Our machine-builder customers want a palletizing cell they can set straight into their packing lines: a four-axis robot arm with a gripper, plus a belt conveyor that brings it the goods. The first job is aluminium pots: 130 mm across, 200 mm tall, 2.1 kg, open on top with a 106 mm bore. They queue upright, ten at a time, and get set down upright or lying. Later tools will be far heavier, so the arm must carry 110 kg, tool included, at 2.4 m, and hold the tool face level within half a degree. It should swing 330° at 145°/s and turn the tool at 400°/s. Plan on 300 cells a year.

Their plinths have four M24 bolts at 620 × 560 mm and room for a 1.15 × 0.8 m base. The conveyor gets 3.1 × 0.85 m, with the belt 650 to 800 mm high and running at 0.25 m/s or more. Tool face to ISO 9409-1: 160 mm circle, six M10. Our existing controller stays in its own cabinet and has four 400 V servo drives, 40 A peak each. There's 6 bar air and 230 V. Keep the cell under 1.4 t. The halls are dusty, and loose cables snag cartons. Loads must stay up if power fails and stay gripped if air fails. An overrun must end safely. Cables and belts must be changeable with the robot standing.

Aim for €35,000 to make, without controller. We mill, turn, grind, hone, cut gears, cut and bend sheet, bend tube, weld, mould and print plastics, and paint. Foundries, forges, die casters, extruders, platers, rubber firms and board assemblers are all within reach.

**Design reasoning**

**What 110 kg at 2.4 m asks**

The payload weighs 110 × 9.81 = 1,080 N. It must stay level everywhere, with only four drives available. The pots are light, so the later tools size the arm.

**Keeping the tool level with four drives**

1. *Arm, not gantry.* A gantry covering the same 2.4 m to each side needs a 4.8 m span with posts among the pallets. An arm stands on the given plinth.

2. *Levelling by rods.* A motor at the wrist could hold the tool level, but it needs a fifth drive and puts more weight at the far end. Two parallelograms do it passively. One runs from frame to elbow link, the other from elbow link to wrist, and their short sides are 300 mm.

3. *Both arm drives at the shoulder.* A drive on the elbow would add 28 + 42 = 70 kg there, or 70 × 9.81 × 0.945 = 650 N m on the shoulder with the arm level. Instead the left drive turns a 400 mm crank, and a rod moves the upper arm's tail.

4. *Lengths.* The shoulder stands 260 mm ahead of the turning axis. The arms are 945 and 1,025 mm, and the wrist adds 220 mm. The drive loop must not fold flat, so the arms stay 25° to 155° apart. At 155° they span 1,923 mm, and reach is 260 + 1,923 + 220 = 2,403 mm.

**Torque, axis by axis**

5. Output is motor torque × ratio × 0.8, kept within the reducer's rating and rounded down.

- Axis 1: 24 × 149 × 0.8 gives 2,850 N m, peak 7,800. The payload alone is 110 × 2.4² = 634 kg m², which the peak brings to 145°/s in 0.2 s; the arm's inertia adds to that. The motor then turns at 3,600 of its 3,700 rpm.
- Axis 2: 29 × 162 × 0.8, limited to 3,700 N m, peak 9,300. The payload asks 1,080 × 0.945 = 1,020 N m; with all links the estimate is 2,770.
- Axis 3: the same drive. The payload asks 1,080 × 1.025 = 1,110 N m; the estimate with links is 1,520.
- Axis 4: 8 × 57 × 0.8 gives 360 N m, peak 1,000. It carries no weight in torsion. At 400°/s the motor turns at 3,800 of 4,000 rpm.

6. *Joints.* Sixteen M16 on a 152 mm circle hold each shoulder link: 16 × 103 kN × 0.1 × 0.076 m = 12,500 N m on oily faces, 1.3 times the peak. The drive rod sees most force with the loop folded to 25°: 9,300 / (0.4 × sin 25°) = 55 kN, shared by two taper roller bearings at each end. All passive pivots use such pairs, preloaded through distance rings, because play would shift or tilt the tool.

**Iron where it bends, aluminium where it travels**

7. Base, frame, both arms, crank and drive rod are ductile iron. Aluminium arms of the same section would bend about 2.4 times as far (170 against 70 GPa). The lower levelling rod is bowed 80 mm to clear the frame's cheek, so its load bends it; it and the elbow link are iron too. The straight upper rod and the wrist housing are aluminium.

8. The cost aim and 300 a year decide for sand casting. Welded frames would need many plates, stress relief and the same machining. Pressure dies for pieces this large would not pay back.

**A free centre for the cables**

9. An axis 1 motor on the centreline would block the cables. It stands to one side and drives a hollow reducer through a 35:116 gear pair. The harness winds in a flat loop inside the base and rises through a lined steel tube, 1.86 m from clamp to clamp. It continues inside the lower arm and inside the upper arm as far as its middle window, held on each side of the joints. Slip rings for three 40 A motors would cost more and wear.

10. The harness enters through a sealed room in the base's tail. Two covered hand holes give access to the loop. A board in the frame reads the motors' resolvers, and its battery keeps the turn count with the supply off.

**Where an overrun ends**

11. Five polyurethane buffers on the frame catch lower arm and crank about 1° past their ranges; others keep the arms from folding flat. On axis 1 a pin meets a padded block. A full-speed crash bends the pin, which is then replaced through a hand hole.

**Bringing the pots to one place**

12. A roller conveyor needs three rollers under each 130 mm base, a 43 mm pitch and some 60 rollers. A flat belt on a steel bed needs two. Ten pots press with 10 × 2.1 × 9.81 × 0.4 = 82 N of friction; the gearmotor pulls 13 / 0.04 = 325 N.

13. The arm's blind 30° lies over the base's tail. I face the tail to the belt, which leaves the other sides for pallets. Every pot travels to one pick point, 1.79 m from axis 1 and 30° inside its range, where a sensor stops the belt.

14. Outside jaws would lie under a pot that is set down on its side. Three jaws therefore grip the bore, on a 90° air swivel.

**Making**

- Castings: sand-cast, most of them cored, with stock on the machined faces. Paired seats are honed in line, except the crank's fork, which is line-bored.
- Pivot pins and sleeves: 42CrMo4, turned and ground. Distance rings: C45, in the levelling rods 42CrMo4, turned in graded lengths.
- Gears: hobbed, teeth induction-hardened.
- Gripper plates: milled, turned or laser-cut aluminium.
- Conveyor: sawn aluminium profile, laser-cut and bent sheet, welded rollers.
- Pulley hood: printed PA12. Flat gaskets: die-cut.
- Bought: motors with brakes, reducers, bearings, seals, buffers, gripper, swivel, valves, gearmotor, inverter. The rotary feed-through at the wrist is made to order.

**Assembly**

1. Join frame and waist reducer, lower them on the base, add cable-tube seal and motor.
2. Hoist lower arm and crank between the cheeks; push the shoulder reducers in from outside.
3. Fit upper arm, drive rod, elbow link, wrist and levelling rods.
4. Lay the harness through the hand holes, close covers, fill oil.
5. Set each axis to zero with a pin; mount the gripper.
6. Build the conveyor frame; fit the timing belt before the last end plate, then the main belt.

**Check against the brief**

- 110 kg at 2.4 m: met on reach (2,403 mm) and estimated holding torque; bearing life and the castings' fatigue strength to be worked out and tested.
- Level within 0.5°: estimated 0.33° at the worst position; to be tested.
- 330° at 145°/s, tool at 400°/s: met; the stop leaves 334° free, and the drives' ratings cover the speeds.
- Plinth and base: met, 1,007 × 720 mm on the given bolts.
- Conveyor: met, 2,775 × 740 mm with the take-up fully out; belt at 722 mm and 0.30 m/s; ten pots at 222 mm pitch.
- Pots upright or lying: the swivel gives both positions; the grip on a lying pot at full speed is to be tested.
- Tool face: met, six M10 on a 160 mm circle.
- Under 1.4 t: met by estimate, as the pieces add up to 1,180 kg; the first cell gets weighed. The model's 1,090 kg budget is too low and must be corrected.
- Controller: met on power, with four drives at 40 A peak at most; reading the resolver board over its serial line is to be tested. Whether it has the 24 V at 4 A and the IO-Link port that the arm needs must be asked of the buyer.
- Air and mains: met, gripper and swivel run on 6 bar, the inverter on 230 V.
- Dust: seals and gaskets on bearings, gears and electrics; to be tested. The gap of about 4 mm round the base's floor needs a seal, which isn't in the model yet.
- Snagging: missed. From the upper arm's middle window to the wrist, over half a metre of harness runs outside, and so do the motors' cables on the frame and the gripper's hoses. Smooth covers must enclose all these, with flexible conduit across the wrist pivot and the gripper's swivel, whose room to move has to be worked out. The conveyor's cables, free over up to 0.86 m, need closed ducts.
- Power failure: met at rest, where the shoulder brakes hold 29 × 162 = 4,700 N m against an estimated 2,770; stopping from full speed is to be tested. Without current the valves keep the jaws spread.
- Air failure: a spring keeps 200 N, and 200 × 0.15 = 30 N holds the 21 N pot at rest while it hangs upright. Held on its side, its weight acts some 80 mm beyond the fingers and may tip it off, and in a hard stop it may slip; to be tested. A pilot-operated check valve on the gripper's cylinder, with a hand vent for service, therefore traps its air, so that the full 750 N stays on at first; how long it lasts as the air seeps out is to be tested. For the time after that, a stronger spring must be sized to hold the pot on its side.
- Overrun: to be tested. Axis 2 backward brings an estimated 890 J, and a buffer 44 mm tall like the other four takes 900 J, with almost nothing in hand. The one behind the lower arm is therefore 55 mm tall: pressed by the same share of its height, it takes about 900 × 55 / 44 = 1,125 J, with no more force on lug and cheek. Forward, an estimated 1,040 J meets two buffers good for 1,800 J together; the bowed rod reaches the cheek only at the very end of their stroke. On axis 1 the payload alone brings 634 × 2.53² / 2 = 2,030 J; what pin and pad can take has to be worked out.
- Service with the robot standing: met for stop pin and both belts. The harness loop lies in reach of the hand holes, but its wrist cables run on through the arms; drawing new ones there is to be tested.
- 300 a year: the processes suit it.
- €35,000: not costed, which must be done before release. Sand castings, one shoulder drive used twice and a profile conveyor serve it.

The arm cannot reach the middle of the belt, so it takes pots only at the pick point. Still open: about 5 mm of iron remains behind the drill points of the lower arm's blind M16 holes; its strength has to be worked out, or the wall made thicker.

The conveyor is bolted to the floor. Standing loose, its 135 kg would tip under 135 × 9.81 × 0.298 / 0.722 = 550 N at belt height, and axis 1 alone can push with 7,800 / 1.79 = 4,360 N at the pick point. Each foot therefore has two lugs for M10 floor anchors. These sixteen anchors must come in the box, and are still missing from the list of pieces. The pick point lies close to the first pair of feet, so the others help little: one stud may have to take 4,360 × 0.722 / 0.596 = 5,280 N from axis 1. Axis 2 can push harder, with 9,300 / 0.945 = 9,840 N. The feet in the model hold only 3,000 N; the pull from both axes has to be worked out, and feet held against it must take their place.

You won't find the covers, conduits and ducts for the outside cables and hoses, the seal round the base's floor, the stronger gripper spring, the stronger conveyor feet or the floor anchors in the model that follows. All of them must be in before it is released.

design.py (build123d, millimetres) builds the pieces and their assembly, and ends with product, the parts list, where each made piece names the folder of its shop programs. Part 1 of 5:

FILE: design.py
"""Four-axis palletizing robot, 110 kg at 2.4 m, with a swivel gripper and a belt conveyor."""
import math
from collections import defaultdict
from functools import cache
from typing import NamedTuple

from build123d import *


class Holes(NamedTuple):
    """A pattern of holes that enter a face."""
    face: Plane
    at: list
    d: float
    depth: float
    kind: str = "drilled"  # or tapped, reamed
    through: bool = False
    sink: tuple = ()  # counterbore: diameter, depth
    pitch: float = 0  # of a fine thread


class Seat(NamedTuple):
    """A round recess milled into a face; with no depth, a spot face."""
    face: Plane
    d: float
    depth: float = 0
    cored: float = 0  # the hole that is there before
    fit: bool = False  # finished to size, with a lead-in
    above: float = 4  # metal that may stand over the face
    in_line: bool = False  # it is brought to size last, together with any other such seat on its axis


class Groove(NamedTuple):
    """The groove for an O-ring, milled into a face."""
    face: Plane
    d: float  # inside the ring
    cord: int = 3


class Taper(NamedTuple):
    """A taper roller bearing to ISO 355, with the lip seal and the self-locking slotted nut that go with it."""
    name: str
    bore: float
    od: float
    width: float
    cone: float
    cup: float
    grams: int
    track: float  # the diameter that the seal runs on
    seal: float
    nut: tuple = ()  # name, diameter, width


class Motor(NamedTuple):
    """A servo motor with brake and resolver. Its flange lies on z = 0 and its shaft points down."""
    name: str
    rating: str
    side: float
    length: float
    flange: float
    pilot: float
    pcd: float
    screw: int
    shaft: float
    reach: float
    key: float
    kg: float


class Reducer(NamedTuple):
    """A two-stage cycloidal reducer. Its output face lies on z = 0."""
    name: str
    rating: str
    body: float
    flange: float
    spigot: float
    levels: tuple  # where body, flange and spigot begin, and the far end
    case_holes: tuple  # circle, count, screw
    carrier: float
    carrier_holes: tuple
    bore: float
    ratio: float
    kg: float


def polar(r, angle, about=(0, 0)):
    return about[0] + r * math.cos(math.radians(angle)), about[1] + r * math.sin(math.radians(angle))


def ring(pcd, count, first=0):
    return [polar(pcd / 2, first + 360 * k / count) for k in range(count)]


def grid(xs, ys):
    return [(x, y) for x in xs for y in ys]


def level(z, at=(0, 0), out=1):
    """A face square to z that looks up (out = 1) or down."""
    return Plane((*at, z), (1, 0, 0), (0, 0, out))


def flank(right, at=(0, 0), out=1):
    """A face square to y, so far toward -y, that looks that way (out = 1) or back; at is x and z."""
    return Plane((at[0], -right, at[1]), (1, 0, 0), (0, -out, 0))


def end_face(x, at=(0, 0), out=1):
    """A face square to x; at is y and z."""
    return Plane((x, *at), (0, 1, 0), (out, 0, 0))


def oblong(x0, x1, y0, y1, r):
    return [(x0 + r, y0 + r, r), (x1 - r, y0 + r, r), (x1 - r, y1 - r, r), (x0 + r, y1 - r, r)]


def stepped(start, *steps, bore=False, edge=0.5):
    """The (radius, z) line of a turned outside or bore, from steps (diameter, up to z), with its edges chamfered."""
    line, way = [], 1 if bore else -1
    for k, (d, end) in enumerate(steps):
        first, last = (edge and (not 0 <= n < len(steps) or (steps[n][0] - d) * way > 2 * edge) for n in (k - 1, k + 1))
        line += [(d / 2 + way * edge, start), (d / 2, start + edge)] if first else [(d / 2, start)]
        line += [(d / 2, end - edge), (d / 2 + way * edge, end)] if last else [(d / 2, end)]
        start = end
    return line


# ---------------------------------------------------------------- Sizes
PITCH = {3: 0.5, 4: 0.7, 5: 0.8, 6: 1, 8: 1.25, 10: 1.5, 12: 1.75, 16: 2}
HEAD = {3: (5.5, 2.5), 4: (7, 3), 5: (8.5, 4), 6: (10, 5), 8: (13, 6), 10: (16, 8), 12: (18, 10), 16: (24, 14)}  # ISO 4762: head, key
DRAFT, STOCK, LEAD_IN = 1.5, 3, 0.8
K6, PRESS, SLIP = 0.01, 0.08, 0.06  # over or under the hole's size, on the shaft
G6 = 0.02  # under the hole's size, on a ground pin, sleeve or bearing ring that slides home
N7 = 0.03  # under a bearing's size, in its seat
GLAND = {2: (1.5, 2.7), 3: (2.3, 4)}  # depth and width for an O-ring's cord, which is squeezed by a quarter
RUBBER_SKIN = 0.3  # a lip seal or end cap is so much larger than its bore
GASKET, GASKET_GAP = 1.5, 1.2  # sheet rubber, free and squeezed
FOAM, FOAM_GAP = 3, 2  # closed-cell foam under thin covers, free and squeezed
CENTRE = [(0, 0)]
HORN_REACH = 17  # from a cast bar to the tie round the harness

# The linkage. A link is drawn with x along it, y in the arm's plane and z toward the robot's right.
SHOULDER = (260, 742.5)
LOWER_ARM, UPPER_ARM, CRANK = 945, 1025, 400
WRIST_OUT, WRIST_DOWN = 220, 251.5
REAR_LEG, FRONT_LEG = polar(300, 152), polar(300, 39)  # the short sides of the two levelling loops
YAW, LEAN, DROOP, TOOL_TURN = -16, -17, 8, -104
AXIS_1 = 180 + YAW  # its zero points away from the base's tail
RANGE_2, RANGE_3 = (-40, 85), (-20, 120)  # of the lower arm's lean and the upper arm's droop
ELBOW = polar(LOWER_ARM, 90 - LEAN, SHOULDER)
WRIST = polar(UPPER_ARM, -DROOP, ELBOW)
CRANK_PIN = polar(CRANK, 180 - DROOP, SHOULDER)
BRACKET_PIN = (SHOULDER[0] + REAR_LEG[0], SHOULDER[1] + REAR_LEG[1])
DRIVE_ROD_Z, UPPER_ROD_Z, LOWER_ROD_Z = 22, 152, 230

# Bought drives and bearings
ELBOW_TAPER = Taper("30210", 50, 90, 21.75, 20, 17, 540, 60, 8, ("KM10", 70, 13))
PIN_TAPER = Taper("30208", 40, 80, 19.75, 18, 16, 420, 48, 8, ("KM8", 58, 11))
LINK_TAPER = Taper("32008", 40, 68, 19, 19, 14.5, 270, 48, 8)  # keeps the link's hub so slim that the upper rod passes it
ROD_TAPER = Taper("30206", 30, 62, 17.25, 16, 14, 230, 40, 7)
WAIST_MOTOR = Motor("Waist motor", "400 V 5 kW at 2000 rpm, 24 N m 14.5 A, peak 66 N m 40 A, to 3700 rpm", 180, 225, 18, 114.3, 200, 12, 35, 79, 10, 22)
SHOULDER_MOTOR = Motor("Shoulder motor", "400 V 6 kW at 2000 rpm, 29 N m 16 A, peak 72 N m 40 A, to 3400 rpm", 180, 290, 18, 114.3, 200, 12, 35, 79, 10, 28)
WRIST_MOTOR = Motor("Wrist motor", "400 V 1.7 kW at 2000 rpm, 8 N m 5.3 A, peak 22 N m 15 A, to 4000 rpm", 120, 175, 12, 95, 130, 8, 19, 45, 6, 7)
WAIST_REDUCER = Reducer("Waist reducer", "hollow, 3136 N m", 400, 436, 372, (7, 35.5, 70.5, 95), (404, 16, 12), 330, (280, 12, 16), 132, 45, 79)
SHOULDER_REDUCER = Reducer("Shoulder reducer", "3724 N m", 240, 295, 236, (10, 75, 100, 108), (272, 24, 10), 196, (152, 16, 16), 58, 162, 42)
WRIST_REDUCER = Reducer("Wrist reducer", "412 N m", 156, 190, 152, (6, 32, 57, 65), (174, 8, 8), 124, (80, 6, 10), 36, 57, 9)
MOTOR_COVER = 30  # depth of a motor's rear cover
MOTOR_AMPS = (14.5, 16, 16, 5.3)  # of axes 1 to 4, without end
CYCLOID_PINS = 40
CARRIER_SINK = (25, 22)  # for the heads of a shoulder reducer's output screws
CARRIER_RING, WAIST_RING, FLANGE_RING = 180, 142, 50  # O-rings on the carriers of the shoulder, waist and wrist reducers
KEY_RISE = 3  # a motor's key stands so far out of its shaft

# Pivots: half the width over an eye, over the backs of its cones, and over its fork
ELBOW_EYE, ELBOW_CONES, ELBOW_FORK = 88, 78, 126
WRIST_EYE, WRIST_CONES, WRIST_FORK = 70, 60, 117
DRIVE_EYE, DRIVE_CONES, DRIVE_FORK = 32, 23, 66
ROD_EYE, ROD_CONES, ROD_BOSS = 32, 21, 35  # a levelling rod hangs on one boss
LINK_HUB, LINK_CONES = (130, 215), (141, 194)
NUT_ROOM = 19  # from a fork's face to its locknut's seat
PIN_HEAD, PIN_SCREWS = (76, 8), ring(62, 3, 0)
ELBOW_HEAD, ELBOW_SCREWS, ELBOW_NUT = (90, 13), ring(76, 4, 45), 112
ROD_PIN_SEAT, ROD_FOOT, LINK_EAR_BACK = 10, (50, 4), 89  # the spacer's foot spreads the screw's force on the boss, which at the wrist is aluminium
NUT_SPARE = 2  # thread beyond a locknut
CAGE_ROOM = (8, 4)  # a cup's shoulder is bored so much under the cup's diameter, and so deep, to clear the cage
RING_PLAY = 0.5  # a distance ring lies in a bore so much wider, which keeps it in line until its pin is in
RING_COLLAR, EYE_WAIST = 4, 17  # in a short eye the ring has a collar so wide; a long eye has a waist, so far to each side
LINK_HUB_R = 46
CRANK_BEARING, CRANK_FLOAT = (65, 100, 18), 1  # 6013; its outer ring slides in its seat, as the two reducers place the links

# Base
BASE_R, BASE_TOP, BASE_WALL, NECK_R, NECK_TOP = 326, 180, 16, 197, 234.5
WAIST_FACE, NECK_UNDER = NECK_TOP - 5, 194
FOOT = [(196, 196, 16), (369, 196, 16), (355, 290, 30), (315, 330, 30), (196, 344, 16)]
FOOT_TOP, FOOT_RIB = 45, 197
ANCHORS, ANCHOR_SEAT = grid((-310, 310), (-280, 280)), 50  # for M24 floor bolts and their washers
TAIL_END, TAIL_HALF, TAIL_TOP, TAIL_WALL, VISOR_END = 574, 150, 198, 18, 622
STOP_R, STOP_HALF, STOP_TOP, STOP_PAD = 275, 22, 259, 20
# The pad stops a slow overrun. A crash at full speed bends the solid pin, which reaches 44 down the iron lug. It is then turned over
# a hand hole, pushed down into that and lifted out beside the nose; the new one goes in the same way.
STOP_PIN_D, STOP_PIN_OUT, STOP_SOCKET = 44, 138, 55  # the socket takes the pin's moment
STOP_PIN_TIP, STOP_PIN_TAPER = 38, (52, 72)
STOP_GROOVE_D, STOP_GROOVE_Z = 41, -36  # for the set screw that keeps the pin in
NOSE_UNDER, NOSE_HALF = 345, 45
DRAIN_AT, DRAIN_Z, DRAIN_FLAT, DRAIN_RING = (0, -140), 212, 195.5, 14  # the waist's oil runs out through the carrier and the neck
BASE_FLOOR, BASE_FLOOR_SCREWS = 14, ring(584, 4, 45)  # the harness' loop glides on a plastic sheet at this height
BASE_DECK, BASE_BEAD = BASE_TOP + 12, (4, 13)  # the bead round the skirt's foot: how far it stands out, and its height
HAND_HOLE, HAND_SCREWS = [(-52, 260, 38), (52, 260, 38)], grid((-100, 100), (236, 284))  # one in each side of the deck
HAND_COVER = [(-100, 220, 10), (100, 220, 10), (100, 284, 10), (52, 298, 12), (-52, 298, 12), (-100, 284, 10)]
HAND_FACES = [level(BASE_DECK).rotated((0, 0, turn)) for turn in (0, 180)]
ZERO_PIN = 10  # the calibration pins, which are tools, go into reamed holes
SOCKET_Z = 104
BASE_EARTH = (-52, 66)  # inside the tail's end wall
TAIL_ROOM, TAIL_FLOOR = oblong(348, TAIL_END - TAIL_WALL, -122, 122, 14), 14  # the sealed room behind the sockets
SOCKET_WINDOW = oblong(-106, 106, -54, 54, 14)
LID_FROM, LID_SCREWS = 326, grid((337, 451, 565), (-134, 134)) + grid((337, 565), (-45, 45))
PLATE_SCREWS = grid((-104, 0, 104), (-68, 68))
ENTRY_FACE, ENTRY, ENTRY_SCREWS = end_face(348, (0, 98)), (96, 72, 17), grid((-39, 39), (-26, 26))  # the harness leaves that room through a split frame
TUBE_D, TUBE_BORE, TUBE_FOOT, TUBE_TOP = 90, 80, (94, 24), 418  # the foot is pressed so deep into the base
TUBE_SEAL, TUBE_TRACK, TUBE_LEAD = (110, 12), 30, (85.4, 7)  # the seal's track is hardened and ground, with a lead-in to ISO 6194
TUBE_FOOT_RING, LINER_SEAT = 89, (81, 45)  # the harness rubs only on a plastic liner

# Turning frame
FRAME_FACE, DECK_TOP, MOTOR_PAD = 300, 410, 440
GEAR_MODULE, GEAR_TEETH, PINION_TEETH, BACKLASH = 2.5, 116, 35, 0.12
GEAR_Z, GEAR_WIDTH, GEAR_WEB, GEAR_BORE, GEAR_SCREWS = 363, 25, 16, 116, ring(140, 6, 0)
WAIST_MOTOR_ANGLE = 131
WAIST_MOTOR_AT = polar(GEAR_MODULE * (GEAR_TEETH + PINION_TEETH) / 2, WAIST_MOTOR_ANGLE)
CHEEK = [(102, 412, 20), (352, 422, 22), (*SHOULDER, 178)]
CHEEK_IN, CHEEK_OUT, OUTPUT_FACE, MOTOR_FACE = 130, 228, 105, 275
BAY = [(122, 442, 14), (340, 446, 14), (362, 556, 12), (*SHOULDER, -192), (120, 572, 12)]  # the pocket under each shoulder
BAY_SCREWS = [(104, 424), (230, 419), (358, 430), (381, 568), (260, 562), (102, 588)]
BAY_COVER_DEPTH, BAY_HOLE = 37, (235, 490)
CHEEK_WINDOW = [(212, 497, 28), (308, 497, 28)]
FRAME_PLUGS = [(-125, -30), (-85, -25)]  # to fill and to vent the waist's gear
FLOOR_TOP, BRACKET_SCREWS = 428, [(300, -63), (300, -33)]
CLIP_POSTS = [(135, 26, 0), (135, -94, 0), (208, -106, 90), (135, 94, 180)]  # x, y and heading of the harness' clips
FLOOR_SCREWS = [post[:2] for post in CLIP_POSTS] + BRACKET_SCREWS
BOARD, BOARD_SCREWS = (170, 84, 1.6), grid((-79, 0, 79), (-36, 36))
BOARD_SOCKETS, RELEASE_SOCKET = [(-56, 14), (-28, 14), (0, 14), (28, 14), (56, 14)], (24, 35)
CELL_HOLDER, CELL_HOLDER_PEGS = (33, -25), (10.4, 27.4)  # the plus pin of a CR123A holder, and its fixing holes from there

# End stops of axes 2 and 3: a lug on the outer flank of arm and crank meets buffers on the cheeks, and a pad on the arm's front two on buttresses
# A buffer takes 900 J in 20 of stroke, and its screws' heads then still lie 14 deep. With 110 kg at full speed, and their rotors, axis 3 brings 680 J,
# and axis 2 890 J backward, or with its weight 1040 J forward, to the pair.
STOP_BUFFER, STOP_BUFFER_FOOT, STOP_BUFFER_SCREWS, OVERRUN = (100, 36, 44), 4, [(-30, 0), (30, 0)], 1
BACK_BUFFER = 55  # height of the one that catches axis 2 backward; it takes 1125 J in 25 of stroke
ARM_LUG_R, CRANK_LUG_R, LUG_HALF, LUG_Z, LUG_TOP, CRANK_LUG, ZERO_R = 196, 178, 20, 110, 126, 32, 190
STRIKE_R, STRIKE_Y, STRIKE_Z = 146, 145, 66  # the middle of the arm's pad, its face, and the buffers to each side

# Arms: rows of x, y from, y to, z from, z to, corner radius
LOWER_ROWS = [(40, -128, 62, -85, 85, 10), (200, -135, 47, -88, 88, 10), (370, -133, 37, -96, 96, 10), (520, -124, 34, -106, 106, 10),
              (660, -114, 39, -115, 115, 10), (800, -95, 51, -121, 121, 10), (945, -59, 59, -122, 122, 10)]
LOWER_WALL, FOOT_R, FOOT_LEFT, FOOT_GAP = 12, 140, -38, (-8, 64)
FORK_MOUTH = [(680, 0, 33), (715, -50, 40), (900, -50, 40), (900, 50, 40), (715, 50, 40)]  # the upper arm folds into it
LOWER_WINDOW = [(468, -49, 29), (628, -40, 29)]
LOWER_BARS = [(330, -8), (590, -82)]  # cast bars that the harness is tied to
LOWER_HORNS = [(x, y + rise, z) for (x, y), rise, z in zip(LOWER_BARS, (-4, 4), (28, 0))]
BUFFER, BUFFER_SCREWS = (80, 56, 42, 14), [(-22, 0), (22, 0)]  # length, width, height at each end
BUFFER_GROOVES = (-13, 13)
BUFFER_SEATS = [(340, 66, (-29, 29), 1), (745, 54, (-84,), -1)]
BUFFER_PADS = [Plane((x, y - abs(z) * math.tan(math.radians(DRAFT)), z), (way, 0, 0), (0, *polar(1, math.copysign(DRAFT, z)))) for x, y, across, way in BUFFER_SEATS for z in across]
HUMP_ROWS = [(-250, 12, 68, -72, 72, 20), (-200, 12, 116, -77, 77, 26), (-145, 12, 165, -79, 79, 30), (-80, 13, 194, -80, 80, 32), (-10, 15, 202, -80, 80, 32)]
BOOM_ROWS = [HUMP_ROWS[-1], (190, 20, 189, -80, 80, 32), (400, 11, 167, -77, 77, 32), (620, -10, 133, -72, 72, 30), (830, -34, 94, -66, 66, 28), (1025, -52, 52, -60, 60, 26)]
TAIL_ROWS = [(-400, 0, 60, -41, 85, 8), (-340, 2, 68, -41, 85, 8), (-230, 0, 75, -82, 82, 8), (-40, 0, 64, -82, 82, 8)]
UPPER_WALL = 9
UPPER_LUG = [(0, 0, 65), (275, 27, 10), (0, 50, 10), (-125, 22, 12), (-112, -42, -45)]
UPPER_WINDOWS = [[(35, 111, 23), (183, 101, 23)], [(597, 64, 27), (675, 53, 27)], [(848, 29, 24), (922, 17, 24)]]
WINDOW_FLANKS = (80, 71.5, 64.5)  # half the boom's width at each window
UPPER_BARS = [(250, 124), (560, 90)]
UPPER_HORNS = [(x, y - 3, z) for (x, y), z in zip(UPPER_BARS, (0, -30))]
CRANK_FACE = DRIVE_ROD_Z - DRIVE_FORK
CRANK_HUB, CRANK_KNEE, CRANK_PANEL = 122, (220, 68), 3
ROD_BOW, ROD_KNEES = 80, (215, 745)  # the lower levelling rod is bowed to clear the cheek

# Wrist and gripper. The gripper is drawn from the tool face, with x the way that it holds the workpiece out.
DECK_R, DECK_UPPER, DECK_LOWER = 106, -114, -163
WRIST_FACE = DECK_LOWER - WRIST_REDUCER.levels[2]
TORQUE_TAB = (-119, -143)  # behind axis 4 and below the wrist pivot
WRIST_ZERO = (112, 45)  # radius and angle of the lug for the calibration pin
TOOL_SCREWS, TOOL_DOWEL = ring(160, 6, 0), [polar(80, 30)]  # ISO 9409-1-160-6-M10
FEED_STUBS, STUB_WINDOW = [polar(63, 150), polar(63, 210)], 44  # the sockets for signals and air lie flush in the tool face; fingers reach them through the adapter
FEED_D, FEED_TRACK, FEED_FOOT = 172, 132, 2.5  # the rotary feed-through
FEED_GAP = 0.2  # its rotor stands clear of the carrier, so that only the tool flange seats there
ADAPTER_D, ADAPTER = 250, 16
SWIVEL = (10, -182)
HANGER_Y, VALVE_PLATE_Y, PLATE = 78, -74, 12
HANGER_SCREWS, VALVE_PLATE_SCREWS = grid((-8, 22), (HANGER_Y + PLATE / 2,)), grid((-16, 16), (VALVE_PLATE_Y + PLATE / 2,))
SWIVEL_SCREWS, CRADLE_SCREWS, GRIPPER_SCREWS = grid((-19, 19), (-22, 70)), ring(26, 4, 45), grid((-24, 24), (-14, 14))
VALVE_SCREWS = [(0, -36), (0, -86)]
HANGER_FRONT, GUARD, GUARD_SCREWS = 42, 4, grid((HANGER_Y + PLATE / 2,), (-50, -150))
GRIPPER_BACK, GRIPPER_LENGTH, FINGER_SCREWS = -59, 56, [(20, 0), (31, 0)]
JAW_STROKE, JAW_GRIP = 6, 4  # the fingers meet the workpiece's bore with 2 mm of the stroke to spare
WORK_HEIGHT, WORK_BORE, WORK_RIM = 200, 106, -33

# Conveyor, drawn from the middle between its first two feet
CONVEYOR_AT = (1306, -1364)
PROFILE, LIP = 40, 4.5
LEG_X, BAY_LENGTH, LEG_FOOT, RAIL_UNDER = 298, 783, 52, 640
RAIL_FROM, RAIL_LENGTH = -80, 2560
BRACE_Z = (160, 548)
MIDDLE_BRACE_X = 104
SHELF_Z, SHELF_LENGTH = 375, 244
ROLLER_Y, ROLLER_Z, ROLLER_D, ROLLER_LENGTH = (-136, 2540), 680, 80, 590
BELT_WIDTH, BELT = 548, 2
BED_LENGTH, BED_SCREWS = RAIL_LENGTH / 2, (140, 640, 1140)
END_PLATE, END_PLATE_SCREWS, UNIT_BOLTS = 15, grid((85, 160), (-20, 20)), [(0, -45), (0, 45)]  # bolts of a UCFL204 unit
TAKE_UP_PIN, TAKE_UP_AT = (12, 36), (40, PROFILE / 2)  # at the idle roller, a screw in each rail's upper core pushes on this pin
HEX_HEAD = (13, 5.3)  # ISO 4017 M8
HOOD_SCREWS, HOOD_INSERT, HOOD_BORE = grid((-14, 14), (-52,)), (5, 8), 64  # the bore leaves the timing belt 6 round the pulley's flange
INSERT_SCREW = 29  # from the unit's foot to the set screw in its inner ring
GEARMOTOR_Z, GEARMOTOR_SCREWS = 470, ring(104, 4, 45)
PULLEY_D, TIMING_BELT = 42.4, 3.8  # HTD 5M: the pulley to the roots of its teeth, and the belt over its teeth
MOTOR_PLATE_SCREWS, BELT_GUARD_SCREWS = grid((3 * BAY_LENGTH - ROLLER_Y[1],), (-45, 20)), grid((-72,), (-30, 30))
GUARD_FLOOR_SCREWS = grid((-30, 30), (-66,))
CABINET, CABINET_AT, SHEET = (250, 270, 338), (72, 478, 180), 2
CABINET_FEET, CABINET_FRONT = grid((MIDDLE_BRACE_X - CABINET_AT[0], LEG_X - CABINET_AT[0]), (50, 220)), CABINET[0] - SHEET - FOAM_GAP
CABINET_WINDOW = oblong(26, CABINET[1] - 26, 26, CABINET[2] - 26, 6)
SIDE_SCREWS = [*grid((14, 95), (14, CABINET[2] - 14)), (14, CABINET[2] / 2)]
CABINET_SCREWS = SIDE_SCREWS + [(CABINET[1] - y, z) for y, z in SIDE_SCREWS]
CABINET_GLANDS, INVERTER_SCREWS = grid((75, 115, 155, 195), (60,)), grid((135,), (158, 302))
WORK_FIRST, WORK_PITCH, WORK_COUNT = (-30, 103), 222, 10
# The belt brings each workpiece toward -y, to the place of the first: the pick point, 30 degrees inside the range of axis 1.
SENSOR_Y = WORK_FIRST[1] - 20  # the belt stands 45 after a workpiece's front has met the beam


# ---------------------------------------------------------------- Features
def outline(corners, plane=Plane.XY, inset=0):
    """The sketch round circles (x, y, r) taken anticlockwise; a negative r is a hollow."""
    corners = [(x, y, r - inset) for x, y, r in corners]
    with BuildSketch(plane) as sketch:
        if len(corners) == 1:
            with Locations(corners[0][:2]):
                Circle(corners[0][2])
        else:
            runs = []
            for a, b in zip(corners, corners[1:] + corners[:1]):
                normal = math.degrees(math.atan2(b[1] - a[1], b[0] - a[0]) - math.acos((a[2] - b[2]) / math.dist(a[:2], b[:2])))
                runs.append((Vector(polar(a[2], normal, a)), Vector(polar(b[2], normal, b))))
            with BuildLine():
                for (start, end), (onward, _) in zip(runs, runs[1:] + runs[:1]):
                    Line(start, end)
                    TangentArc(end, onward, tangent=end - start)
            make_face()
    return sketch.sketch


def slab(corners, z0, z1, edge=0, plane=Plane.XY, draft=DRAFT):
    """A cast pad that tapers from its outline at z0 to z1, where its edge is rounded."""
    with BuildPart() as pad:
        if draft:
            inset = abs(z1 - z0) * math.tan(math.radians(draft))
            loft([outline(corners, plane.offset(z0)), outline(corners, plane.offset(z1), inset)], ruled=True)
        else:
            extrude(outline(corners, plane.offset(z0)), z1 - z0, dir=plane.z_dir)
        if edge:
            fillet(pad.faces().sort_by(Axis(plane.origin, plane.z_dir * (z1 - z0)))[-1].edges(), edge)
    return pad.part


def parted(corners, z0, z1, edge=0, parting=0, draft=DRAFT):
    """A cast pad with draft both ways from the parting."""
    return [slab(corners, parting, z, edge, draft=draft) for z in (z0, z1)]


def prism(points, z0, z1, plane=Plane.XY, radius=0):
    with BuildPart() as bar:
        with BuildSketch(plane.offset(z0)) as sketch:
            Polygon(*points, align=None)
            if radius:
                fillet(sketch.vertices(), radius)
        extrude(amount=z1 - z0, dir=plane.z_dir)
    return bar.part


def lofted(rows, wall=0, crown=3, ruled=False):
    """A cast beam along x through rows, or the room inside it. Its narrow sides rise to a ridge at the parting."""
    lean = math.tan(math.radians(crown))
    with BuildPart() as beam:
        for x, y0, y1, z0, z1, r in rows:
            y0, y1, z0, z1 = y0 + wall, y1 - wall, z0 + wall, z1 - wall
            with BuildSketch(Plane.YZ.offset(x)) as section:
                Polygon((y1, 0), (y1 - z1 * lean, z1), (y0 + z1 * lean, z1), (y0, 0), (y0 - z0 * lean, z0), (y1 + z0 * lean, z0), align=None)
                fillet([v for v in section.vertices() if abs(v.Y) > 1], max(r - wall, 6))
        loft(ruled=ruled)
    return beam.part


def turned(outside, inside=()):
    """A solid of revolution about z between two lines of (radius, z)."""
    inside = list(inside) or [(0, outside[0][1]), (0, outside[-1][1])]
    with BuildPart() as body:
        with BuildSketch(Plane.XZ):
            Polygon(*outside, *inside[::-1], align=None)
        revolve(axis=Axis.Z)
    return body.part


def tube(outer, inner, z0, z1):
    return turned([(outer / 2, z0), (outer / 2, z1)], [(inner / 2, z0), (inner / 2, z1)] if inner else ())


def disc(d, z0, z1, at=CENTRE, plane=Plane.XY, mode=Mode.ADD):
    """Adds cylinders to the part being built, or takes them out of it."""
    with Locations(*[plane.location * Pos(*p, (z0 + z1) / 2) for p in at]):
        Cylinder(d / 2, abs(z1 - z0), mode=mode)


def bore(d, z0, z1, at=CENTRE, plane=Plane.XY):
    disc(d, z0, z1, at, plane, Mode.SUBTRACT)


def block(x0, x1, y0, y1, z0, z1, mode=Mode.ADD):
    with Locations(((x0 + x1) / 2, (y0 + y1) / 2, (z0 + z1) / 2)):
        Box(abs(x1 - x0), abs(y1 - y0), abs(z1 - z0), mode=mode)


def tap_drill(holes):
    """Diameter and depth of the hole that a thread is cut in."""
    pitch = holes.pitch or PITCH[holes.d]
    return round(holes.d - pitch + 0.01, 1), holes.depth + (0 if holes.through else 2 * pitch)


def machine(features):
    """Cuts seats, grooves and holes into the part being built."""
    cuts = []
    for f in features:
        if isinstance(f, Seat):
            r, lead = f.d / 2, LEAD_IN * f.fit
            wall = [(r, -f.depth), (r, -lead), (r + lead, 0), (r + lead, f.above)] if f.fit else [(r, -f.depth), (r, f.above)]
            cuts.append(f.face.location * turned(wall))
            continue
        if isinstance(f, Groove):
            deep, wide = GLAND[f.cord]
            cuts.append(f.face.location * tube(f.d + f.cord + wide, f.d + f.cord - wide, -deep, 0))
            continue
        wall = [(f.d / 2, -f.depth), (f.d / 2, 0)]
        if f.sink:
            wall[1:] = [(f.d / 2, -f.sink[1]), (f.sink[0] / 2, -f.sink[1]), (f.sink[0] / 2, 0)]
        if f.kind == "tapped" and not f.through:
            d, depth = tap_drill(f)
            wall[:0] = [(d / 2, -depth), (d / 2, -f.depth)]
        hole = turned(wall)
        cuts += [f.face.location * Pos(*p) * hole for p in f.at]
    if cuts:
        add(cuts, mode=Mode.SUBTRACT)


def clearance(screw):
    return {3: 3.4, 4: 4.5, 5: 5.5, 6: 6.6, 8: 9, 10: 11, 12: 13.5, 16: 17.5}[screw]


def mirrored(points):
    """The same places, as a face that looks the other way sees them."""
    return [(x, -y) for x, y in points]


def case_ring(reducer):
    return ring(*reducer.case_holes[:2], 180 / reducer.case_holes[1])


def carrier_ring(reducer):
    return ring(*reducer.carrier_holes[:2], 180 / reducer.carrier_holes[1])


def motor_ring(motor):
    return ring(motor.pcd, 4, 45)


def pilot_seats(face, d, depth, cored, cord):
    """The bore for a motor's or a reducer's pilot, with a step at its mouth for the O-ring that keeps the oil in."""
    deep, wide = GLAND[cord]
    return [Seat(face, d + 2 * wide, deep, cored), Seat(face.offset(-deep), d, depth - deep, cored, True)]


def eye_seats(taper, at, faces, cones, boss, shoulder=CAGE_ROOM[1]):
    """Both faces of an eye, the seats of its two bearing cups and seals, and the bores of their shoulders."""
    seats = []
    for out, face, cone in zip((-1, 1), faces, cones):
        mouth, depth = level(face, at, out), abs(face - cone) + taper.width
        seats += [Seat(mouth, boss, cored=taper.od - 12), Seat(mouth, taper.od - N7, depth, taper.od - 12, True, in_line=True),
                  Seat(mouth.offset(-depth), taper.od - CAGE_ROOM[0], shoulder, taper.od - 12, above=0.5)]
    return seats


def waist_core(taper, half):
    """The core of a long eye, which narrows round the distance ring."""
    line = [(taper.od / 2 - 6, half + STOCK), (taper.od / 2 - 6, 2 * EYE_WAIST), (taper.track / 2 + 1, EYE_WAIST), (taper.track / 2 - STOCK, EYE_WAIST - 4)]
    return turned(mirrored(line) + line[::-1])


def waist_seat(taper, at):
    return Seat(level(EYE_WAIST, at), taper.track + RING_PLAY, 2 * EYE_WAIST, taper.track - 2 * STOCK, above=1)


def fork_seats(at, middle, half, gap, boss):
    """A fork for a 40 mm pin: the head's face and screws on the right, the sleeve, locknut and cap on the left."""
    right, left, track = level(middle + half, at), level(middle - half, at, -1), PIN_TAPER.track
    return [Seat(right, boss, cored=track - 8), Seat(right, track, half - gap + 1, track - 8, True, in_line=True), Holes(right, PIN_SCREWS, 6, 15, "tapped"),
            Seat(left, boss, cored=track - 8), Seat(left, PIN_TAPER.od - N7, 7, track - 8, True), Seat(left, 72, NUT_ROOM + 1, track - 8),
            Seat(left.offset(-NUT_ROOM - 1), track, half - gap - NUT_ROOM, track - 8, True, in_line=True)]


def pin_seats(face, boss, thickness):
    """The boss that a levelling rod's pin is let into and screwed to."""
    return [Seat(face, boss), Seat(face, ROD_TAPER.bore, ROD_PIN_SEAT, fit=True), Holes(face.offset(-ROD_PIN_SEAT), CENTRE, 12, thickness - ROD_PIN_SEAT, "tapped", True)]


def tooling_holes(face, points, depth):
    """Reamed holes for the fitted screws that locate a casting on the mill, either way up"""
    return Holes(face, points, 8, depth, "reamed", True)


def fixture_holes(points, left, right, depth):
    """Tooling holes in line through both sides of a casting."""
    return [tooling_holes(level(right), points, depth), tooling_holes(level(left, out=-1), mirrored(points), depth)]


def stop_lug(r, angle, way):
    """The lug on a link's right (way = 1) or left flank that meets the frame's buffers, and its web to the hub."""
    half, plane = STOP_BUFFER[0] / 2 + 1, Plane.XY.rotated((0, 0, angle))
    return [slab(oblong(r - half, r + half, -LUG_HALF - 0.5, LUG_HALF + 0.5, 4), way * 76, way * LUG_TOP, 2, plane),
            slab(oblong(r - half - 18, r, 2 - LUG_HALF, LUG_HALF - 2, 4), way * 76, way * 102, 2, plane)]


def stop_seat(r, angle, way, right, face=LUG_HALF):
    """The seat of the buffer that a link's face meets, turning that way about the shoulder, just past the angle where its range ends."""
    angle += way * OVERRUN
    x, z = polar(face + STOP_BUFFER[2], angle + 90 * way, polar(r, angle, SHOULDER))
    along, out = polar(1, angle), polar(1, angle - 90 * way)
    return Plane((x, -right, z), (along[0], 0, along[1]), (out[0], 0, out[1]))


def tie_horn(at):
    """Leaves a horn across a bar in the core being built, along the harness that is tied to it."""
    bore(10, -HORN_REACH - 8, HORN_REACH + 8, plane=end_face(at[0], at[1:]))


def casting(skin, room, features):
    """A casting less its cores, machined."""
    with BuildPart() as part:
        add(skin)
        add(room, mode=Mode.SUBTRACT)
        machine(features)
    return part.part


def turning(profile, features=()):
    with BuildPart() as part:
        add(turned(*profile))
        machine(features)
    return part.part


# ---------------------------------------------------------------- Castings: the skin as moulded, the room that cores leave, and the machining
@cache
def base_skin():
    with BuildPart() as quarter:
        add(slab(FOOT, -STOCK, FOOT_TOP, 8))
        for turn, reach in ((0, 378), (1, 354)):  # two gussets stand on each foot
            ribs = [[(215, FOOT_RIB, 12), (end - 12, FOOT_RIB, 12)] for end in (reach + 2, reach - 70)] + [[(264, 150, 12), (272, FOOT_RIB - 3, 12)]]
            low, high, blend = ([(y, x, r) if turn else (x, y, r) for x, y, r in rib] for rib in ribs)
            loft([outline(low, Plane.XY.offset(30)), outline(high, Plane.XY.offset(BASE_TOP - 6), 3)], ruled=True)
            add(slab(blend, -STOCK, BASE_TOP - 16))
    with BuildPart() as skin:
        add(quarter.part)
        mirror(about=Plane.XZ)
        mirror(about=Plane.YZ)
        add(slab([(0, 0, BASE_R)], -STOCK, BASE_TOP, 14))
        add(slab([(0, 0, BASE_R + BASE_BEAD[0])], -STOCK, BASE_BEAD[1], 3))
        add(slab([(0, 0, 262)], BASE_TOP, BASE_DECK, 5))
        add([slab([(x, y, r + 2) for x, y, r in HAND_COVER], -22, STOCK, plane=face) for face in HAND_FACES])
        add(slab([(0, 0, NECK_R + 1)], BASE_TOP, NECK_TOP + STOCK))
        add(slab(oblong(270, TAIL_END + 8, -TAIL_HALF, TAIL_HALF, 16), -STOCK, TAIL_TOP + STOCK, draft=1))
        block(TAIL_END + STOCK, 600, -160, 160, -10, 220, Mode.SUBTRACT)
        add(slab(oblong(STOP_R - 45, STOP_R + 45, -STOP_HALF, STOP_HALF, 8), BASE_TOP - 10, STOP_TOP - 8 + STOCK))
        add(slab(oblong(-312, -250, -45, 45, 8), BASE_TOP - 10, BASE_TOP + 16, 3))  # pad for the calibration pin
    return skin.part


@cache
def base_room():
    inner = BASE_R - BASE_WALL
    with BuildPart() as room:
        add(turned([(inner, -STOCK), (inner - 4, 150), (inner - 18, 164), (186, 168), (168, NECK_UNDER - STOCK), (42, NECK_UNDER - STOCK), (42, NECK_TOP + STOCK)]))
        add([slab(HAND_HOLE, -50, STOCK, plane=face, draft=0) for face in HAND_FACES])
        add(slab(TAIL_ROOM, TAIL_TOP + STOCK, TAIL_FLOOR, 6, draft=0))
        add(slab(oblong(-100, 100, -74, 52, 20), -78, -TAIL_WALL, 6, ENTRY_FACE, 0))
        add(slab(oblong(-29, 29, -26, 26, 10), -TAIL_WALL, 0, plane=ENTRY_FACE, draft=0))  # the motors' plugs pass here
        add(slab(SOCKET_WINDOW, -25, 10, plane=end_face(TAIL_END, (0, SOCKET_Z)), draft=0))
        for x, y in BASE_FLOOR_SCREWS:
            add(slab([(x, y, 10), (1.08 * x, 1.08 * y, 14)], BASE_FLOOR, BASE_FLOOR + 26, 4), mode=Mode.SUBTRACT)
    return room.part


STOP_SCREWS = [(STOP_R - 25, 0), (STOP_R + 25, 0)]
DRAIN_FACE, DRAIN_MOUTH, DRAIN_FLAT_Z = flank(DRAIN_FLAT, (0, DRAIN_Z)), level(WAIST_FACE, DRAIN_AT), DRAIN_Z - 12
BASE_CUTS = [
    Seat(level(NECK_UNDER, out=-1), 320, cored=84),
    Holes(level(NECK_UNDER, out=-1), carrier_ring(WAIST_REDUCER), clearance(16), NECK_TOP + STOCK - NECK_UNDER, through=True),
    Seat(level(NECK_TOP), 2 * NECK_R + 10, cored=84),
    Seat(level(NECK_TOP), WAIST_REDUCER.carrier, NECK_TOP - WAIST_FACE, 84, True),
    Seat(level(WAIST_FACE), *TUBE_FOOT, 84, True, in_line=True), Groove(level(WAIST_FACE), WAIST_RING),
    Groove(DRAIN_MOUTH, DRAIN_RING), Holes(DRAIN_MOUTH, CENTRE, 7, WAIST_FACE - DRAIN_Z),
    Holes(DRAIN_FACE, CENTRE, 10, 12, "tapped", pitch=1), Holes(DRAIN_FACE, CENTRE, 8, DRAIN_FLAT + DRAIN_AT[1] + 10),
    Holes(level(BASE_TOP + 16), [(-STOP_R, (STOP_PIN_TIP + ZERO_PIN) / 2)], ZERO_PIN, 20, "reamed"),  # at the zero of axis 1 the stop pin touches a pin in this hole
    *[Holes(flank(way * (BASE_R + BASE_BEAD[0]), (0, 7), way), CENTRE, 8, BASE_WALL + BASE_BEAD[0] + 1, through=True) for way in (1, -1)],  # let water out of the skirt
    Holes(level(BASE_FLOOR, out=-1), BASE_FLOOR_SCREWS, 6, 17, "tapped"),
    *[Seat(level(FOOT_TOP, at), ANCHOR_SEAT, 3, above=0.5) for at in ANCHORS], Holes(level(FOOT_TOP - 3), ANCHORS, 25, FOOT_TOP - 3, through=True),
    Seat(level(STOP_TOP - 8, (STOP_R, 0)), 104),
    Holes(level(STOP_TOP - 8), STOP_SCREWS, 8, 16, "tapped"),
    Holes(level(TAIL_TOP), LID_SCREWS, 6, 15, "tapped"), *[Holes(face, HAND_SCREWS, 6, 15, "tapped") for face in HAND_FACES], Holes(ENTRY_FACE, ENTRY_SCREWS, 5, 11, "tapped"),
    Holes(end_face(TAIL_END, (0, SOCKET_Z)), PLATE_SCREWS, 6, TAIL_WALL, "tapped", True), Holes(end_face(TAIL_END, (0, SOCKET_Z)), [BASE_EARTH], 4, TAIL_WALL, "tapped", True)]
BASE_HOLES = Holes(level(BASE_DECK), grid((-204, 204), (-95, 95)) + grid((-145, 145), (-172, 172)), 6.6, 26, through=True)  # hold it on the mill, and are then plugged


def make_base():
    with BuildPart() as base:
        add(casting(base_skin(), base_room(), [*BASE_CUTS, BASE_HOLES]))
        block(-400, 600, -400, 400, -10, 0, Mode.SUBTRACT)  # the sole
        block(LID_FROM, 600, -160, 160, TAIL_TOP, TAIL_TOP + 10, Mode.SUBTRACT)
        block(TAIL_END, 600, -160, 160, 0, TAIL_TOP, Mode.SUBTRACT)
        add([slab([(x, y, r + 4) for x, y, r in HAND_COVER], 0, 2 * STOCK, plane=face, draft=0) for face in HAND_FACES], mode=Mode.SUBTRACT)
        block(-40, 40, -NECK_R - 5, -DRAIN_FLAT, DRAIN_FLAT_Z, NECK_TOP + 1, Mode.SUBTRACT)
    return base.part


CHEEK_STOPS = [stop_seat(ARM_LUG_R, 90 - RANGE_2[0], 1, LUG_Z, LUG_HALF + BACK_BUFFER - STOP_BUFFER[2]), *[stop_seat(CRANK_LUG_R, 180 + CRANK_LUG - droop, way, -LUG_Z) for droop, way in zip(RANGE_3, (1, -1))]]
FRONT_STOPS = [stop_seat(STRIKE_R, 90 - RANGE_2[1], -1, way * STRIKE_Z, STRIKE_Y - 1) for way in (1, -1)]
FRAME_STOPS = CHEEK_STOPS + FRONT_STOPS
CHEEK_RIM = oblong(190, 330, 440, 540, 12)
CHEEK_PAD = [(358, 870), (358, 934), (338, 934), (330, 954), (226, 954), (172, 896), (190, 870)]


@cache
def frame_skin():
    side = dict(plane=Plane.XZ, draft=0)  # the cheeks stand in cores
    with BuildPart() as skin:
        add(slab([(0, 0, 237)], FRAME_FACE - STOCK, 353, 4))
        add(slab([(0, 0, 223)], 353, 394, 5))
        add(slab([(0, 0, 180)], 394, DECK_TOP, 5))
        add(slab([(*WAIST_MOTOR_AT, 124), (-128, -8, 70)], 325, MOTOR_PAD + STOCK))
        add(slab(oblong(-44, -5, 170, 222, 6), 353, MOTOR_PAD - 4, 2))  # block beside the motor's pad
        add(slab([(0, 330, 24)], -215, -240, 2, **side))  # boss on the ring
        for y in (1 - CHEEK_OUT, 253):  # flats that it lies on while the cheeks are bored
            block(-250, 250, y, 1.2 * y, 250, 450, Mode.SUBTRACT)
        for way in (1, -1):
            add(slab(CHEEK, way * CHEEK_IN, 214 if way > 0 else -CHEEK_OUT - STOCK, 6 * (way > 0), **side))
            add(slab([(425, 850, 38), (350, 868, 30), (395, 770, 30)], way * 140, way * 180, 5, **side))  # lifting ear
            add(prism(CHEEK_PAD, way * 136, way * 190, Plane.XZ, 4))  # stepped pad for the calibration pin
        add(slab(CHEEK_RIM, -CHEEK_IN, 4 - CHEEK_IN, **side))  # rim round the grommet
        add(slab([(x, y, r - 8) for x, y, r in CHEEK_RIM], -CHEEK_IN, 4 - CHEEK_IN, **side), mode=Mode.SUBTRACT)
        add(slab([(*SHOULDER, 171)], 200, CHEEK_OUT + STOCK, **side))
        add(slab([(*BRACKET_PIN, 52), (140, 770, 50), (185, 860, 36)], 150, 190, 6, **side))  # levelling bracket
        add(slab([(*BRACKET_PIN, 42)], 180, LOWER_ROD_Z - ROD_BOSS + STOCK, **side))
        add(slab([(104, 409, 14), (356, 413, 10)], -CHEEK_IN - 2, CHEEK_IN + 2, **side))  # floor
        add(slab([(358, 418, 12), (376, 500, 12)], -CHEEK_IN - 2, CHEEK_IN + 2, **side))  # front wall
        add(slab([(180, 352, 10), (340, 354, 12), (358, 404, 10), (180, 404, 10)], -NOSE_HALF, NOSE_HALF, **side))  # nose for the stop pin
        half = STOP_BUFFER[0] / 2
        for seat in FRAME_STOPS:
            across = Plane(seat.origin, seat.x_dir, -seat.y_dir)
            out = math.copysign(1, across.z_dir.Y * seat.origin.Y)
            if seat in CHEEK_STOPS:
                add(slab([(16 - half, -26, 10), (half - 32, -26, 10), (half - 3, -14, 3), (half - 3, -3, 3), (3 - half, -3, 3)], -18 * out, 60 * out, plane=across, draft=0))
            else:  # a buttress on the front wall, and its web to the cheek
                add(slab([(2 - half, -92, 8), (half - 3, -14, 3), (half - 3, -3, 3), (-3 - half, -3, 3)], -21 * out, 21 * out, plane=across, draft=0))
                add(slab([(3 - half, -80, 8), (-18, -5, 3), (-2 - half, -5, 3)], 0, (CHEEK_IN + 2 - STRIKE_Z) * out, plane=across, draft=0))
        disc(36, 405, FLOOR_TOP, FLOOR_SCREWS)
    return skin.part


@cache
def frame_room():
    side = dict(plane=Plane.XZ, draft=0)
    flange = OUTPUT_FACE + SHOULDER_REDUCER.levels[1]
    with BuildPart() as room:
        add(turned([(183, FRAME_FACE - STOCK), (183, 326), (190, 330), (190, 362), (157, 380), (157, 394), (50, 394), (50, DECK_TOP), (62, DECK_TOP), (64, MOTOR_PAD + STOCK)]))
        add(slab([(*WAIST_MOTOR_AT, 100)], 341, 404, 8, draft=0))
        disc(WAIST_MOTOR.pilot - 2 * STOCK, 400, MOTOR_PAD + STOCK, [WAIST_MOTOR_AT])
        for way in (1, -1):
            add(flank(0, SHOULDER, way).location * turned([(124, CHEEK_IN), (124, flange - 20), (117, flange - 20), (117, flange + STOCK), (145, flange + STOCK), (145, CHEEK_OUT + STOCK)]))
            disc(38, way * 140, way * 180, [(427, 851)], Plane.XZ)
        add(slab(BAY, CHEEK_IN, 194, 6, **side))
        add(slab(CHEEK_WINDOW, 180, 214, **side))
        add(slab(BAY, -CHEEK_OUT - STOCK, -148, 6, **side))
        disc(40, -CHEEK_IN, -160, [BAY_HOLE], Plane.XZ)
    return room.part


def cheek_seats(way):
    face, reducer = flank(way * CHEEK_OUT, SHOULDER, way), SHOULDER_REDUCER
    shoulder = face.offset(OUTPUT_FACE + reducer.levels[1] - CHEEK_OUT)
    return [Seat(face, reducer.flange + 1, CHEEK_OUT - OUTPUT_FACE - reducer.levels[1] - STOCK, 290), Seat(shoulder, reducer.flange + 1, cored=234),
            Seat(shoulder, reducer.body, 21, 234, True, in_line=True), Holes(shoulder, case_ring(reducer), 10, 26, "tapped")]


FLOOR_HOLES = Holes(level(FLOOR_TOP), FLOOR_SCREWS, 8, 16, "tapped")
DRAINS = tooling_holes(level(430), grid((262, 335), (-75, 75)) + grid((274, 308), (-112, 112)), 36)
PAD_HOLES = [tooling_holes(flank(way * 190, (SHOULDER[0], 935), way), grid((-28, 28), (0,)), 54) for way in (1, -1)]
FRAME_HOLES = [tooling_holes(flank(NOSE_HALF), [(340, 372), (310, 372)], 2 * NOSE_HALF), tooling_holes(flank(190), [(26, 826)], 40)]
# At the zero of axis 2 or 3 a pin passes through the cheek into the link's lug.
ZERO_HOLES = [Holes(flank(190, polar(ZERO_R, 90, SHOULDER)), CENTRE, ZERO_PIN, 54, "reamed", True),
              Holes(flank(-CHEEK_OUT, polar(ZERO_R, 180 + CRANK_LUG, SHOULDER), -1), CENTRE, ZERO_PIN, CHEEK_OUT - CHEEK_IN, "reamed", True)]
STOP_FACE, STOP_SET_SCREW = level(NOSE_UNDER, (STOP_R, 0), -1), (STOP_R, NOSE_UNDER - STOP_GROOVE_Z)
STOP_SEAT = Seat(STOP_FACE, STOP_PIN_D, STOP_SOCKET, fit=True, above=1)

FRAME_CUTS = [
    *pilot_seats(level(FRAME_FACE, out=-1), WAIST_REDUCER.spigot, 29, 366, 3),
    Holes(level(FRAME_FACE, out=-1), case_ring(WAIST_REDUCER), 12, 24, "tapped"),
    Seat(level(DECK_TOP), *TUBE_SEAL, 100, True, 0.5),  # the cable tube's seal goes in from above
    Seat(STOP_FACE, 60), Holes(flank(NOSE_HALF, STOP_SET_SCREW), CENTRE, 6, NOSE_HALF - STOP_PIN_D / 2 + 1, "tapped", True),
    Holes(level(423, (STOP_R, 0)), CENTRE, 12, 24, "tapped", True),  # for a screw that pushes a bent pin out
    *[Holes(seat, STOP_BUFFER_SCREWS, 6, 15, "tapped") for seat in FRAME_STOPS], *ZERO_HOLES,
    *pilot_seats(level(MOTOR_PAD, WAIST_MOTOR_AT), WAIST_MOTOR.pilot, 37, 108, 2),
    Holes(level(MOTOR_PAD, WAIST_MOTOR_AT), motor_ring(WAIST_MOTOR), 12, 25, "tapped"),
    Holes(level(MOTOR_PAD), FRAME_PLUGS, 10, 46, "tapped", True, pitch=1),
    *cheek_seats(1), *pin_seats(flank(LOWER_ROD_Z - ROD_BOSS, BRACKET_PIN), 90, 45),
    *cheek_seats(-1), Holes(flank(-CHEEK_OUT, out=-1), mirrored(BAY_SCREWS), 6, 15, "tapped")]


def make_frame():
    with BuildPart() as frame:
        add(casting(frame_skin(), frame_room(), [*FRAME_CUTS, STOP_SEAT, FLOOR_HOLES, DRAINS, *FRAME_HOLES, *PAD_HOLES]))
        bore(500, FRAME_FACE - 10, FRAME_FACE)
        block(-260, 10, -90, 280, MOTOR_PAD, MOTOR_PAD + 10, Mode.SUBTRACT)
        for way in (1, -1):
            block(70, 450, way * CHEEK_OUT, way * (CHEEK_OUT + 10), 380, 930, Mode.SUBTRACT)
    return frame.part


@cache
def lower_arm_skin():
    with BuildPart() as skin:
        add(lofted(LOWER_ROWS))
        for circle in ((0, 0, FOOT_R + 10), (144, 52, 20)):  # room for the crank's hub, and for its neck while the buffers give
            add(slab([circle], FOOT_LEFT + 2, -130, draft=-DRAFT), mode=Mode.SUBTRACT)
        add(parted([(0, 0, FOOT_R)], FOOT_LEFT - STOCK, OUTPUT_FACE + 5 + STOCK))
        add(parted([(LOWER_ARM, 0, 64)], -ELBOW_FORK - STOCK, ELBOW_FORK + STOCK))
        add(stop_lug(ARM_LUG_R, 0, 1))
        add(parted(oblong(STRIKE_R - 52, STRIKE_R + 70, -STRIKE_Y, -116, 6), -STRIKE_Z - 19, STRIKE_Z + 19))
        for x, y, across, _ in BUFFER_SEATS:
            add(parted(oblong(x - 46, x + 46, 20, y, 6), across[0] - 30, max(across[-1] + 30, 14)))
    return skin.part


@cache
def lower_arm_room():
    with BuildPart() as room:
        add(lofted([(168, -134, 49, -87, 87, 10), *LOWER_ROWS[2:5], (790, -96, 36, -104, 104, 10)], LOWER_WALL))
        add(prism([(-160, -160), (42, -160), (42, -110), (190, -110), (190, 26), (42, 38), (42, 72), (160, 72), (160, 160), (-160, 160)], *FOOT_GAP, radius=8))
        add(slab([(705, 0, 34), (860, -52, 40), (1010, -72, 20), (1010, 72, 20), (860, 52, 40)], -75, 135, plane=Plane.XZ, draft=0))  # the fork
        add(slab(FORK_MOUTH, -6, 134, plane=Plane.XZ, draft=0))
        add(slab(LOWER_WINDOW, -125, 125, draft=0))
        add(slab([(480, 0, 30), (510, 0, 30)], -50, 0, plane=Plane.XZ, draft=0))  # hand hole in the back
        disc(88, FOOT_LEFT - STOCK, 0)
        disc(ELBOW_TAPER.track - 8, -ELBOW_FORK - STOCK, ELBOW_FORK + STOCK, [(LOWER_ARM, 0)])
        bore(16, -130, 130, LOWER_BARS)
        for horn in LOWER_HORNS:
            tie_horn(horn)
    return room.part


def output_seats(face, hub):
    """Where a link is centred on a shoulder reducer's carrier and screwed to it."""
    return [Seat(face.offset(5), 2 * hub + 4), Seat(face.offset(5), SHOULDER_REDUCER.carrier, 5, fit=True), Groove(face, CARRIER_RING),
            Holes(face, carrier_ring(SHOULDER_REDUCER), SHOULDER_REDUCER.carrier_holes[2], 28, "tapped")]


ELBOW_RIGHT, ELBOW_LEFT = level(ELBOW_FORK, (LOWER_ARM, 0)), level(-ELBOW_FORK, (LOWER_ARM, 0), -1)
LOWER_ARM_CUTS = [
    *output_seats(level(OUTPUT_FACE), FOOT_R), Holes(level(LUG_TOP), [(ZERO_R, 0)], ZERO_PIN, 20, "reamed"),
    Seat(ELBOW_RIGHT, 130, cored=52), Seat(ELBOW_RIGHT, 84, 15, 52), Seat(ELBOW_RIGHT.offset(-15), ELBOW_TAPER.track, 20, 52, True, in_line=True),
    Seat(level(FOOT_LEFT, out=-1), 2 * FOOT_R + 4, cored=88), Seat(level(FOOT_LEFT, out=-1), CRANK_BEARING[1] + G6, CRANK_BEARING[2] + CRANK_FLOAT, 88, True),
    Seat(ELBOW_LEFT, 130, cored=52), Seat(ELBOW_LEFT, ELBOW_TAPER.track, 35, 52, True, in_line=True), Holes(ELBOW_LEFT, ELBOW_SCREWS, 6, 15, "tapped"),
    *[Holes(pad, BUFFER_SCREWS, 8, 15, "tapped") for pad in BUFFER_PADS]]
LOWER_ARM_HOLES = fixture_holes([(215, -85), (215, 0), (830, -50), (830, 15)], -122, LUG_TOP, 54)


def make_lower_arm():
    return casting(lower_arm_skin(), lower_arm_room(), LOWER_ARM_CUTS + LOWER_ARM_HOLES)


@cache
def upper_arm_skin():
    with BuildPart() as skin:
        add(lofted(BOOM_ROWS))
        add(lofted(HUMP_ROWS))
        add(lofted(TAIL_ROWS, ruled=True))
        add(parted(UPPER_LUG, -84, 84, 3))
        add(parted(oblong(-305, -245, 50, 96, 5), -10, 54, 2))  # pad on the tail
        add(parted([(0, 0, 60)], -ELBOW_EYE - STOCK, ELBOW_EYE + STOCK))
        add(parted([(UPPER_ARM, 0, 57)], -WRIST_EYE - STOCK, WRIST_EYE + STOCK))
        add(parted([(-CRANK, 0, 64)], CRANK_FACE - STOCK, DRIVE_ROD_Z + DRIVE_FORK + STOCK))
    return skin.part


FORK_GAP = (DRIVE_ROD_Z - DRIVE_EYE - 4, DRIVE_ROD_Z + DRIVE_EYE + 4)


@cache
def upper_arm_room():
    with BuildPart() as room:
        add(lofted([*BOOM_ROWS[:-1], (960, -46, 66, -62, 62, 27)], UPPER_WALL))
        add(lofted(HUMP_ROWS[1:], UPPER_WALL + 2))
        add(slab(oblong(-140, 185, -45, 45, 12), -60, 80, plane=Plane.XZ, draft=0))  # the harness enters between the lugs
        for window, half in zip(UPPER_WINDOWS, WINDOW_FLANKS):
            add(slab(window, -90, 90, draft=0))
            add([slab([(x, y, r + 6) for x, y, r in window], way * (half + 3), way * (half - 4), draft=45) for way in (1, -1)])  # its bevelled rims
        add(turned([(58, -95), (58, -45), (46, -22), (46, 22), (58, 45), (58, 95)]), mode=Mode.SUBTRACT)  # the elbow's hub
        bore(14, -90, 90, UPPER_BARS)
        bore(24, -16, 10, plane=BOOM_CLIP)  # boss for the clip's screw
        for horn in UPPER_HORNS:
            tie_horn(horn)
        add(slab([(-CRANK, 0, 76), (-310, -30, 36)], *FORK_GAP, draft=0))
        add([waist_core(ELBOW_TAPER, ELBOW_EYE), Pos(UPPER_ARM, 0) * waist_core(PIN_TAPER, WRIST_EYE)])
        disc(PIN_TAPER.track - 8, CRANK_FACE - STOCK, DRIVE_ROD_Z + DRIVE_FORK + STOCK, [(-CRANK, 0)])
    return room.part


BOOM_CLIP = level(-66, (745, 66), -1)
UPPER_ARM_CUTS = [Seat(BOOM_CLIP, 24), Holes(BOOM_CLIP, CENTRE, 8, 16, "tapped", True),
                  *eye_seats(ELBOW_TAPER, (0, 0), (-ELBOW_EYE, ELBOW_EYE), (-ELBOW_CONES, ELBOW_CONES), 122), waist_seat(ELBOW_TAPER, (0, 0)),
                  *eye_seats(PIN_TAPER, (UPPER_ARM, 0), (-WRIST_EYE, WRIST_EYE), (-WRIST_CONES, WRIST_CONES), 116), waist_seat(PIN_TAPER, (UPPER_ARM, 0)),
                  *fork_seats((-CRANK, 0), DRIVE_ROD_Z, DRIVE_FORK, DRIVE_EYE + 4, 132)]
UPPER_ARM_HOLES = fixture_holes([(-170, 100), (-50, 140), (420, 88), (770, 42)], -82, 82, 28)


def make_upper_arm():
    return casting(upper_arm_skin(), upper_arm_room(), UPPER_ARM_CUTS + UPPER_ARM_HOLES)


CRANK_PARTING = CRANK_FACE - STOCK


@cache
def crank_skin():
    with BuildPart() as skin:
        add(slab([(0, 0, FOOT_R), (181, -34, -40), (*CRANK_KNEE, 68)], CRANK_PARTING, -88, 8))
        add(slab([(0, 0, CRANK_HUB)], -80, -OUTPUT_FACE - 5 - STOCK))
        add(stop_lug(CRANK_LUG_R, CRANK_LUG, -1))
        add(slab([(0, 0, 58)], -OUTPUT_FACE - 5 - STOCK, -72, 6, draft=5), mode=Mode.SUBTRACT)
        add(slab([(0, 0, 44)], CRANK_PARTING, CRANK_FACE + STOCK))
        add(slab([(*CRANK_KNEE, 68), (CRANK, 0, 62)], CRANK_PARTING, DRIVE_ROD_Z + DRIVE_FORK - 3, 10))
        add(slab([(*CRANK_KNEE, 58), (CRANK, 0, 54)], CRANK_PARTING, CRANK_PARTING - CRANK_PANEL, draft=20))  # raised panel
        add(slab([(CRANK, 0, 45)], 70, DRIVE_ROD_Z + DRIVE_FORK + STOCK))
    return skin.part


@cache
def crank_room():
    with BuildPart() as room:
        add(slab([(*CRANK_KNEE, 46), (CRANK, 0, 40)], *FORK_GAP, draft=0))
        add(slab([(CRANK, 0, 72), (255, -15, 45)], *FORK_GAP, draft=0))
        disc(PIN_TAPER.track - 8, CRANK_PARTING - CRANK_PANEL, DRIVE_ROD_Z + DRIVE_FORK + STOCK, [(CRANK, 0)])
    return room.part


CRANK_CUTS = [Seat(level(CRANK_PARTING, (CRANK, 0), -1), 96, cored=PIN_TAPER.track - 8),
              *fork_seats((CRANK, 0), DRIVE_ROD_Z, DRIVE_FORK, DRIVE_EYE + 4, 96), *output_seats(level(-OUTPUT_FACE, out=-1), CRANK_HUB),
              Seat(level(CRANK_FACE), 92), Seat(level(CRANK_FACE), 50, 21, fit=True), Holes(level(-LUG_TOP, polar(ZERO_R, CRANK_LUG), -1), CENTRE, ZERO_PIN, 20, "reamed")]
CRANK_HOLES = [tooling_holes(level(CRANK_PARTING), ring(256, 3, 20), 42), *fixture_holes([(300, 38)], CRANK_PARTING - CRANK_PANEL, 86, 38)]


def make_crank():
    return casting(crank_skin(), crank_room(), CRANK_CUTS + CRANK_HOLES)
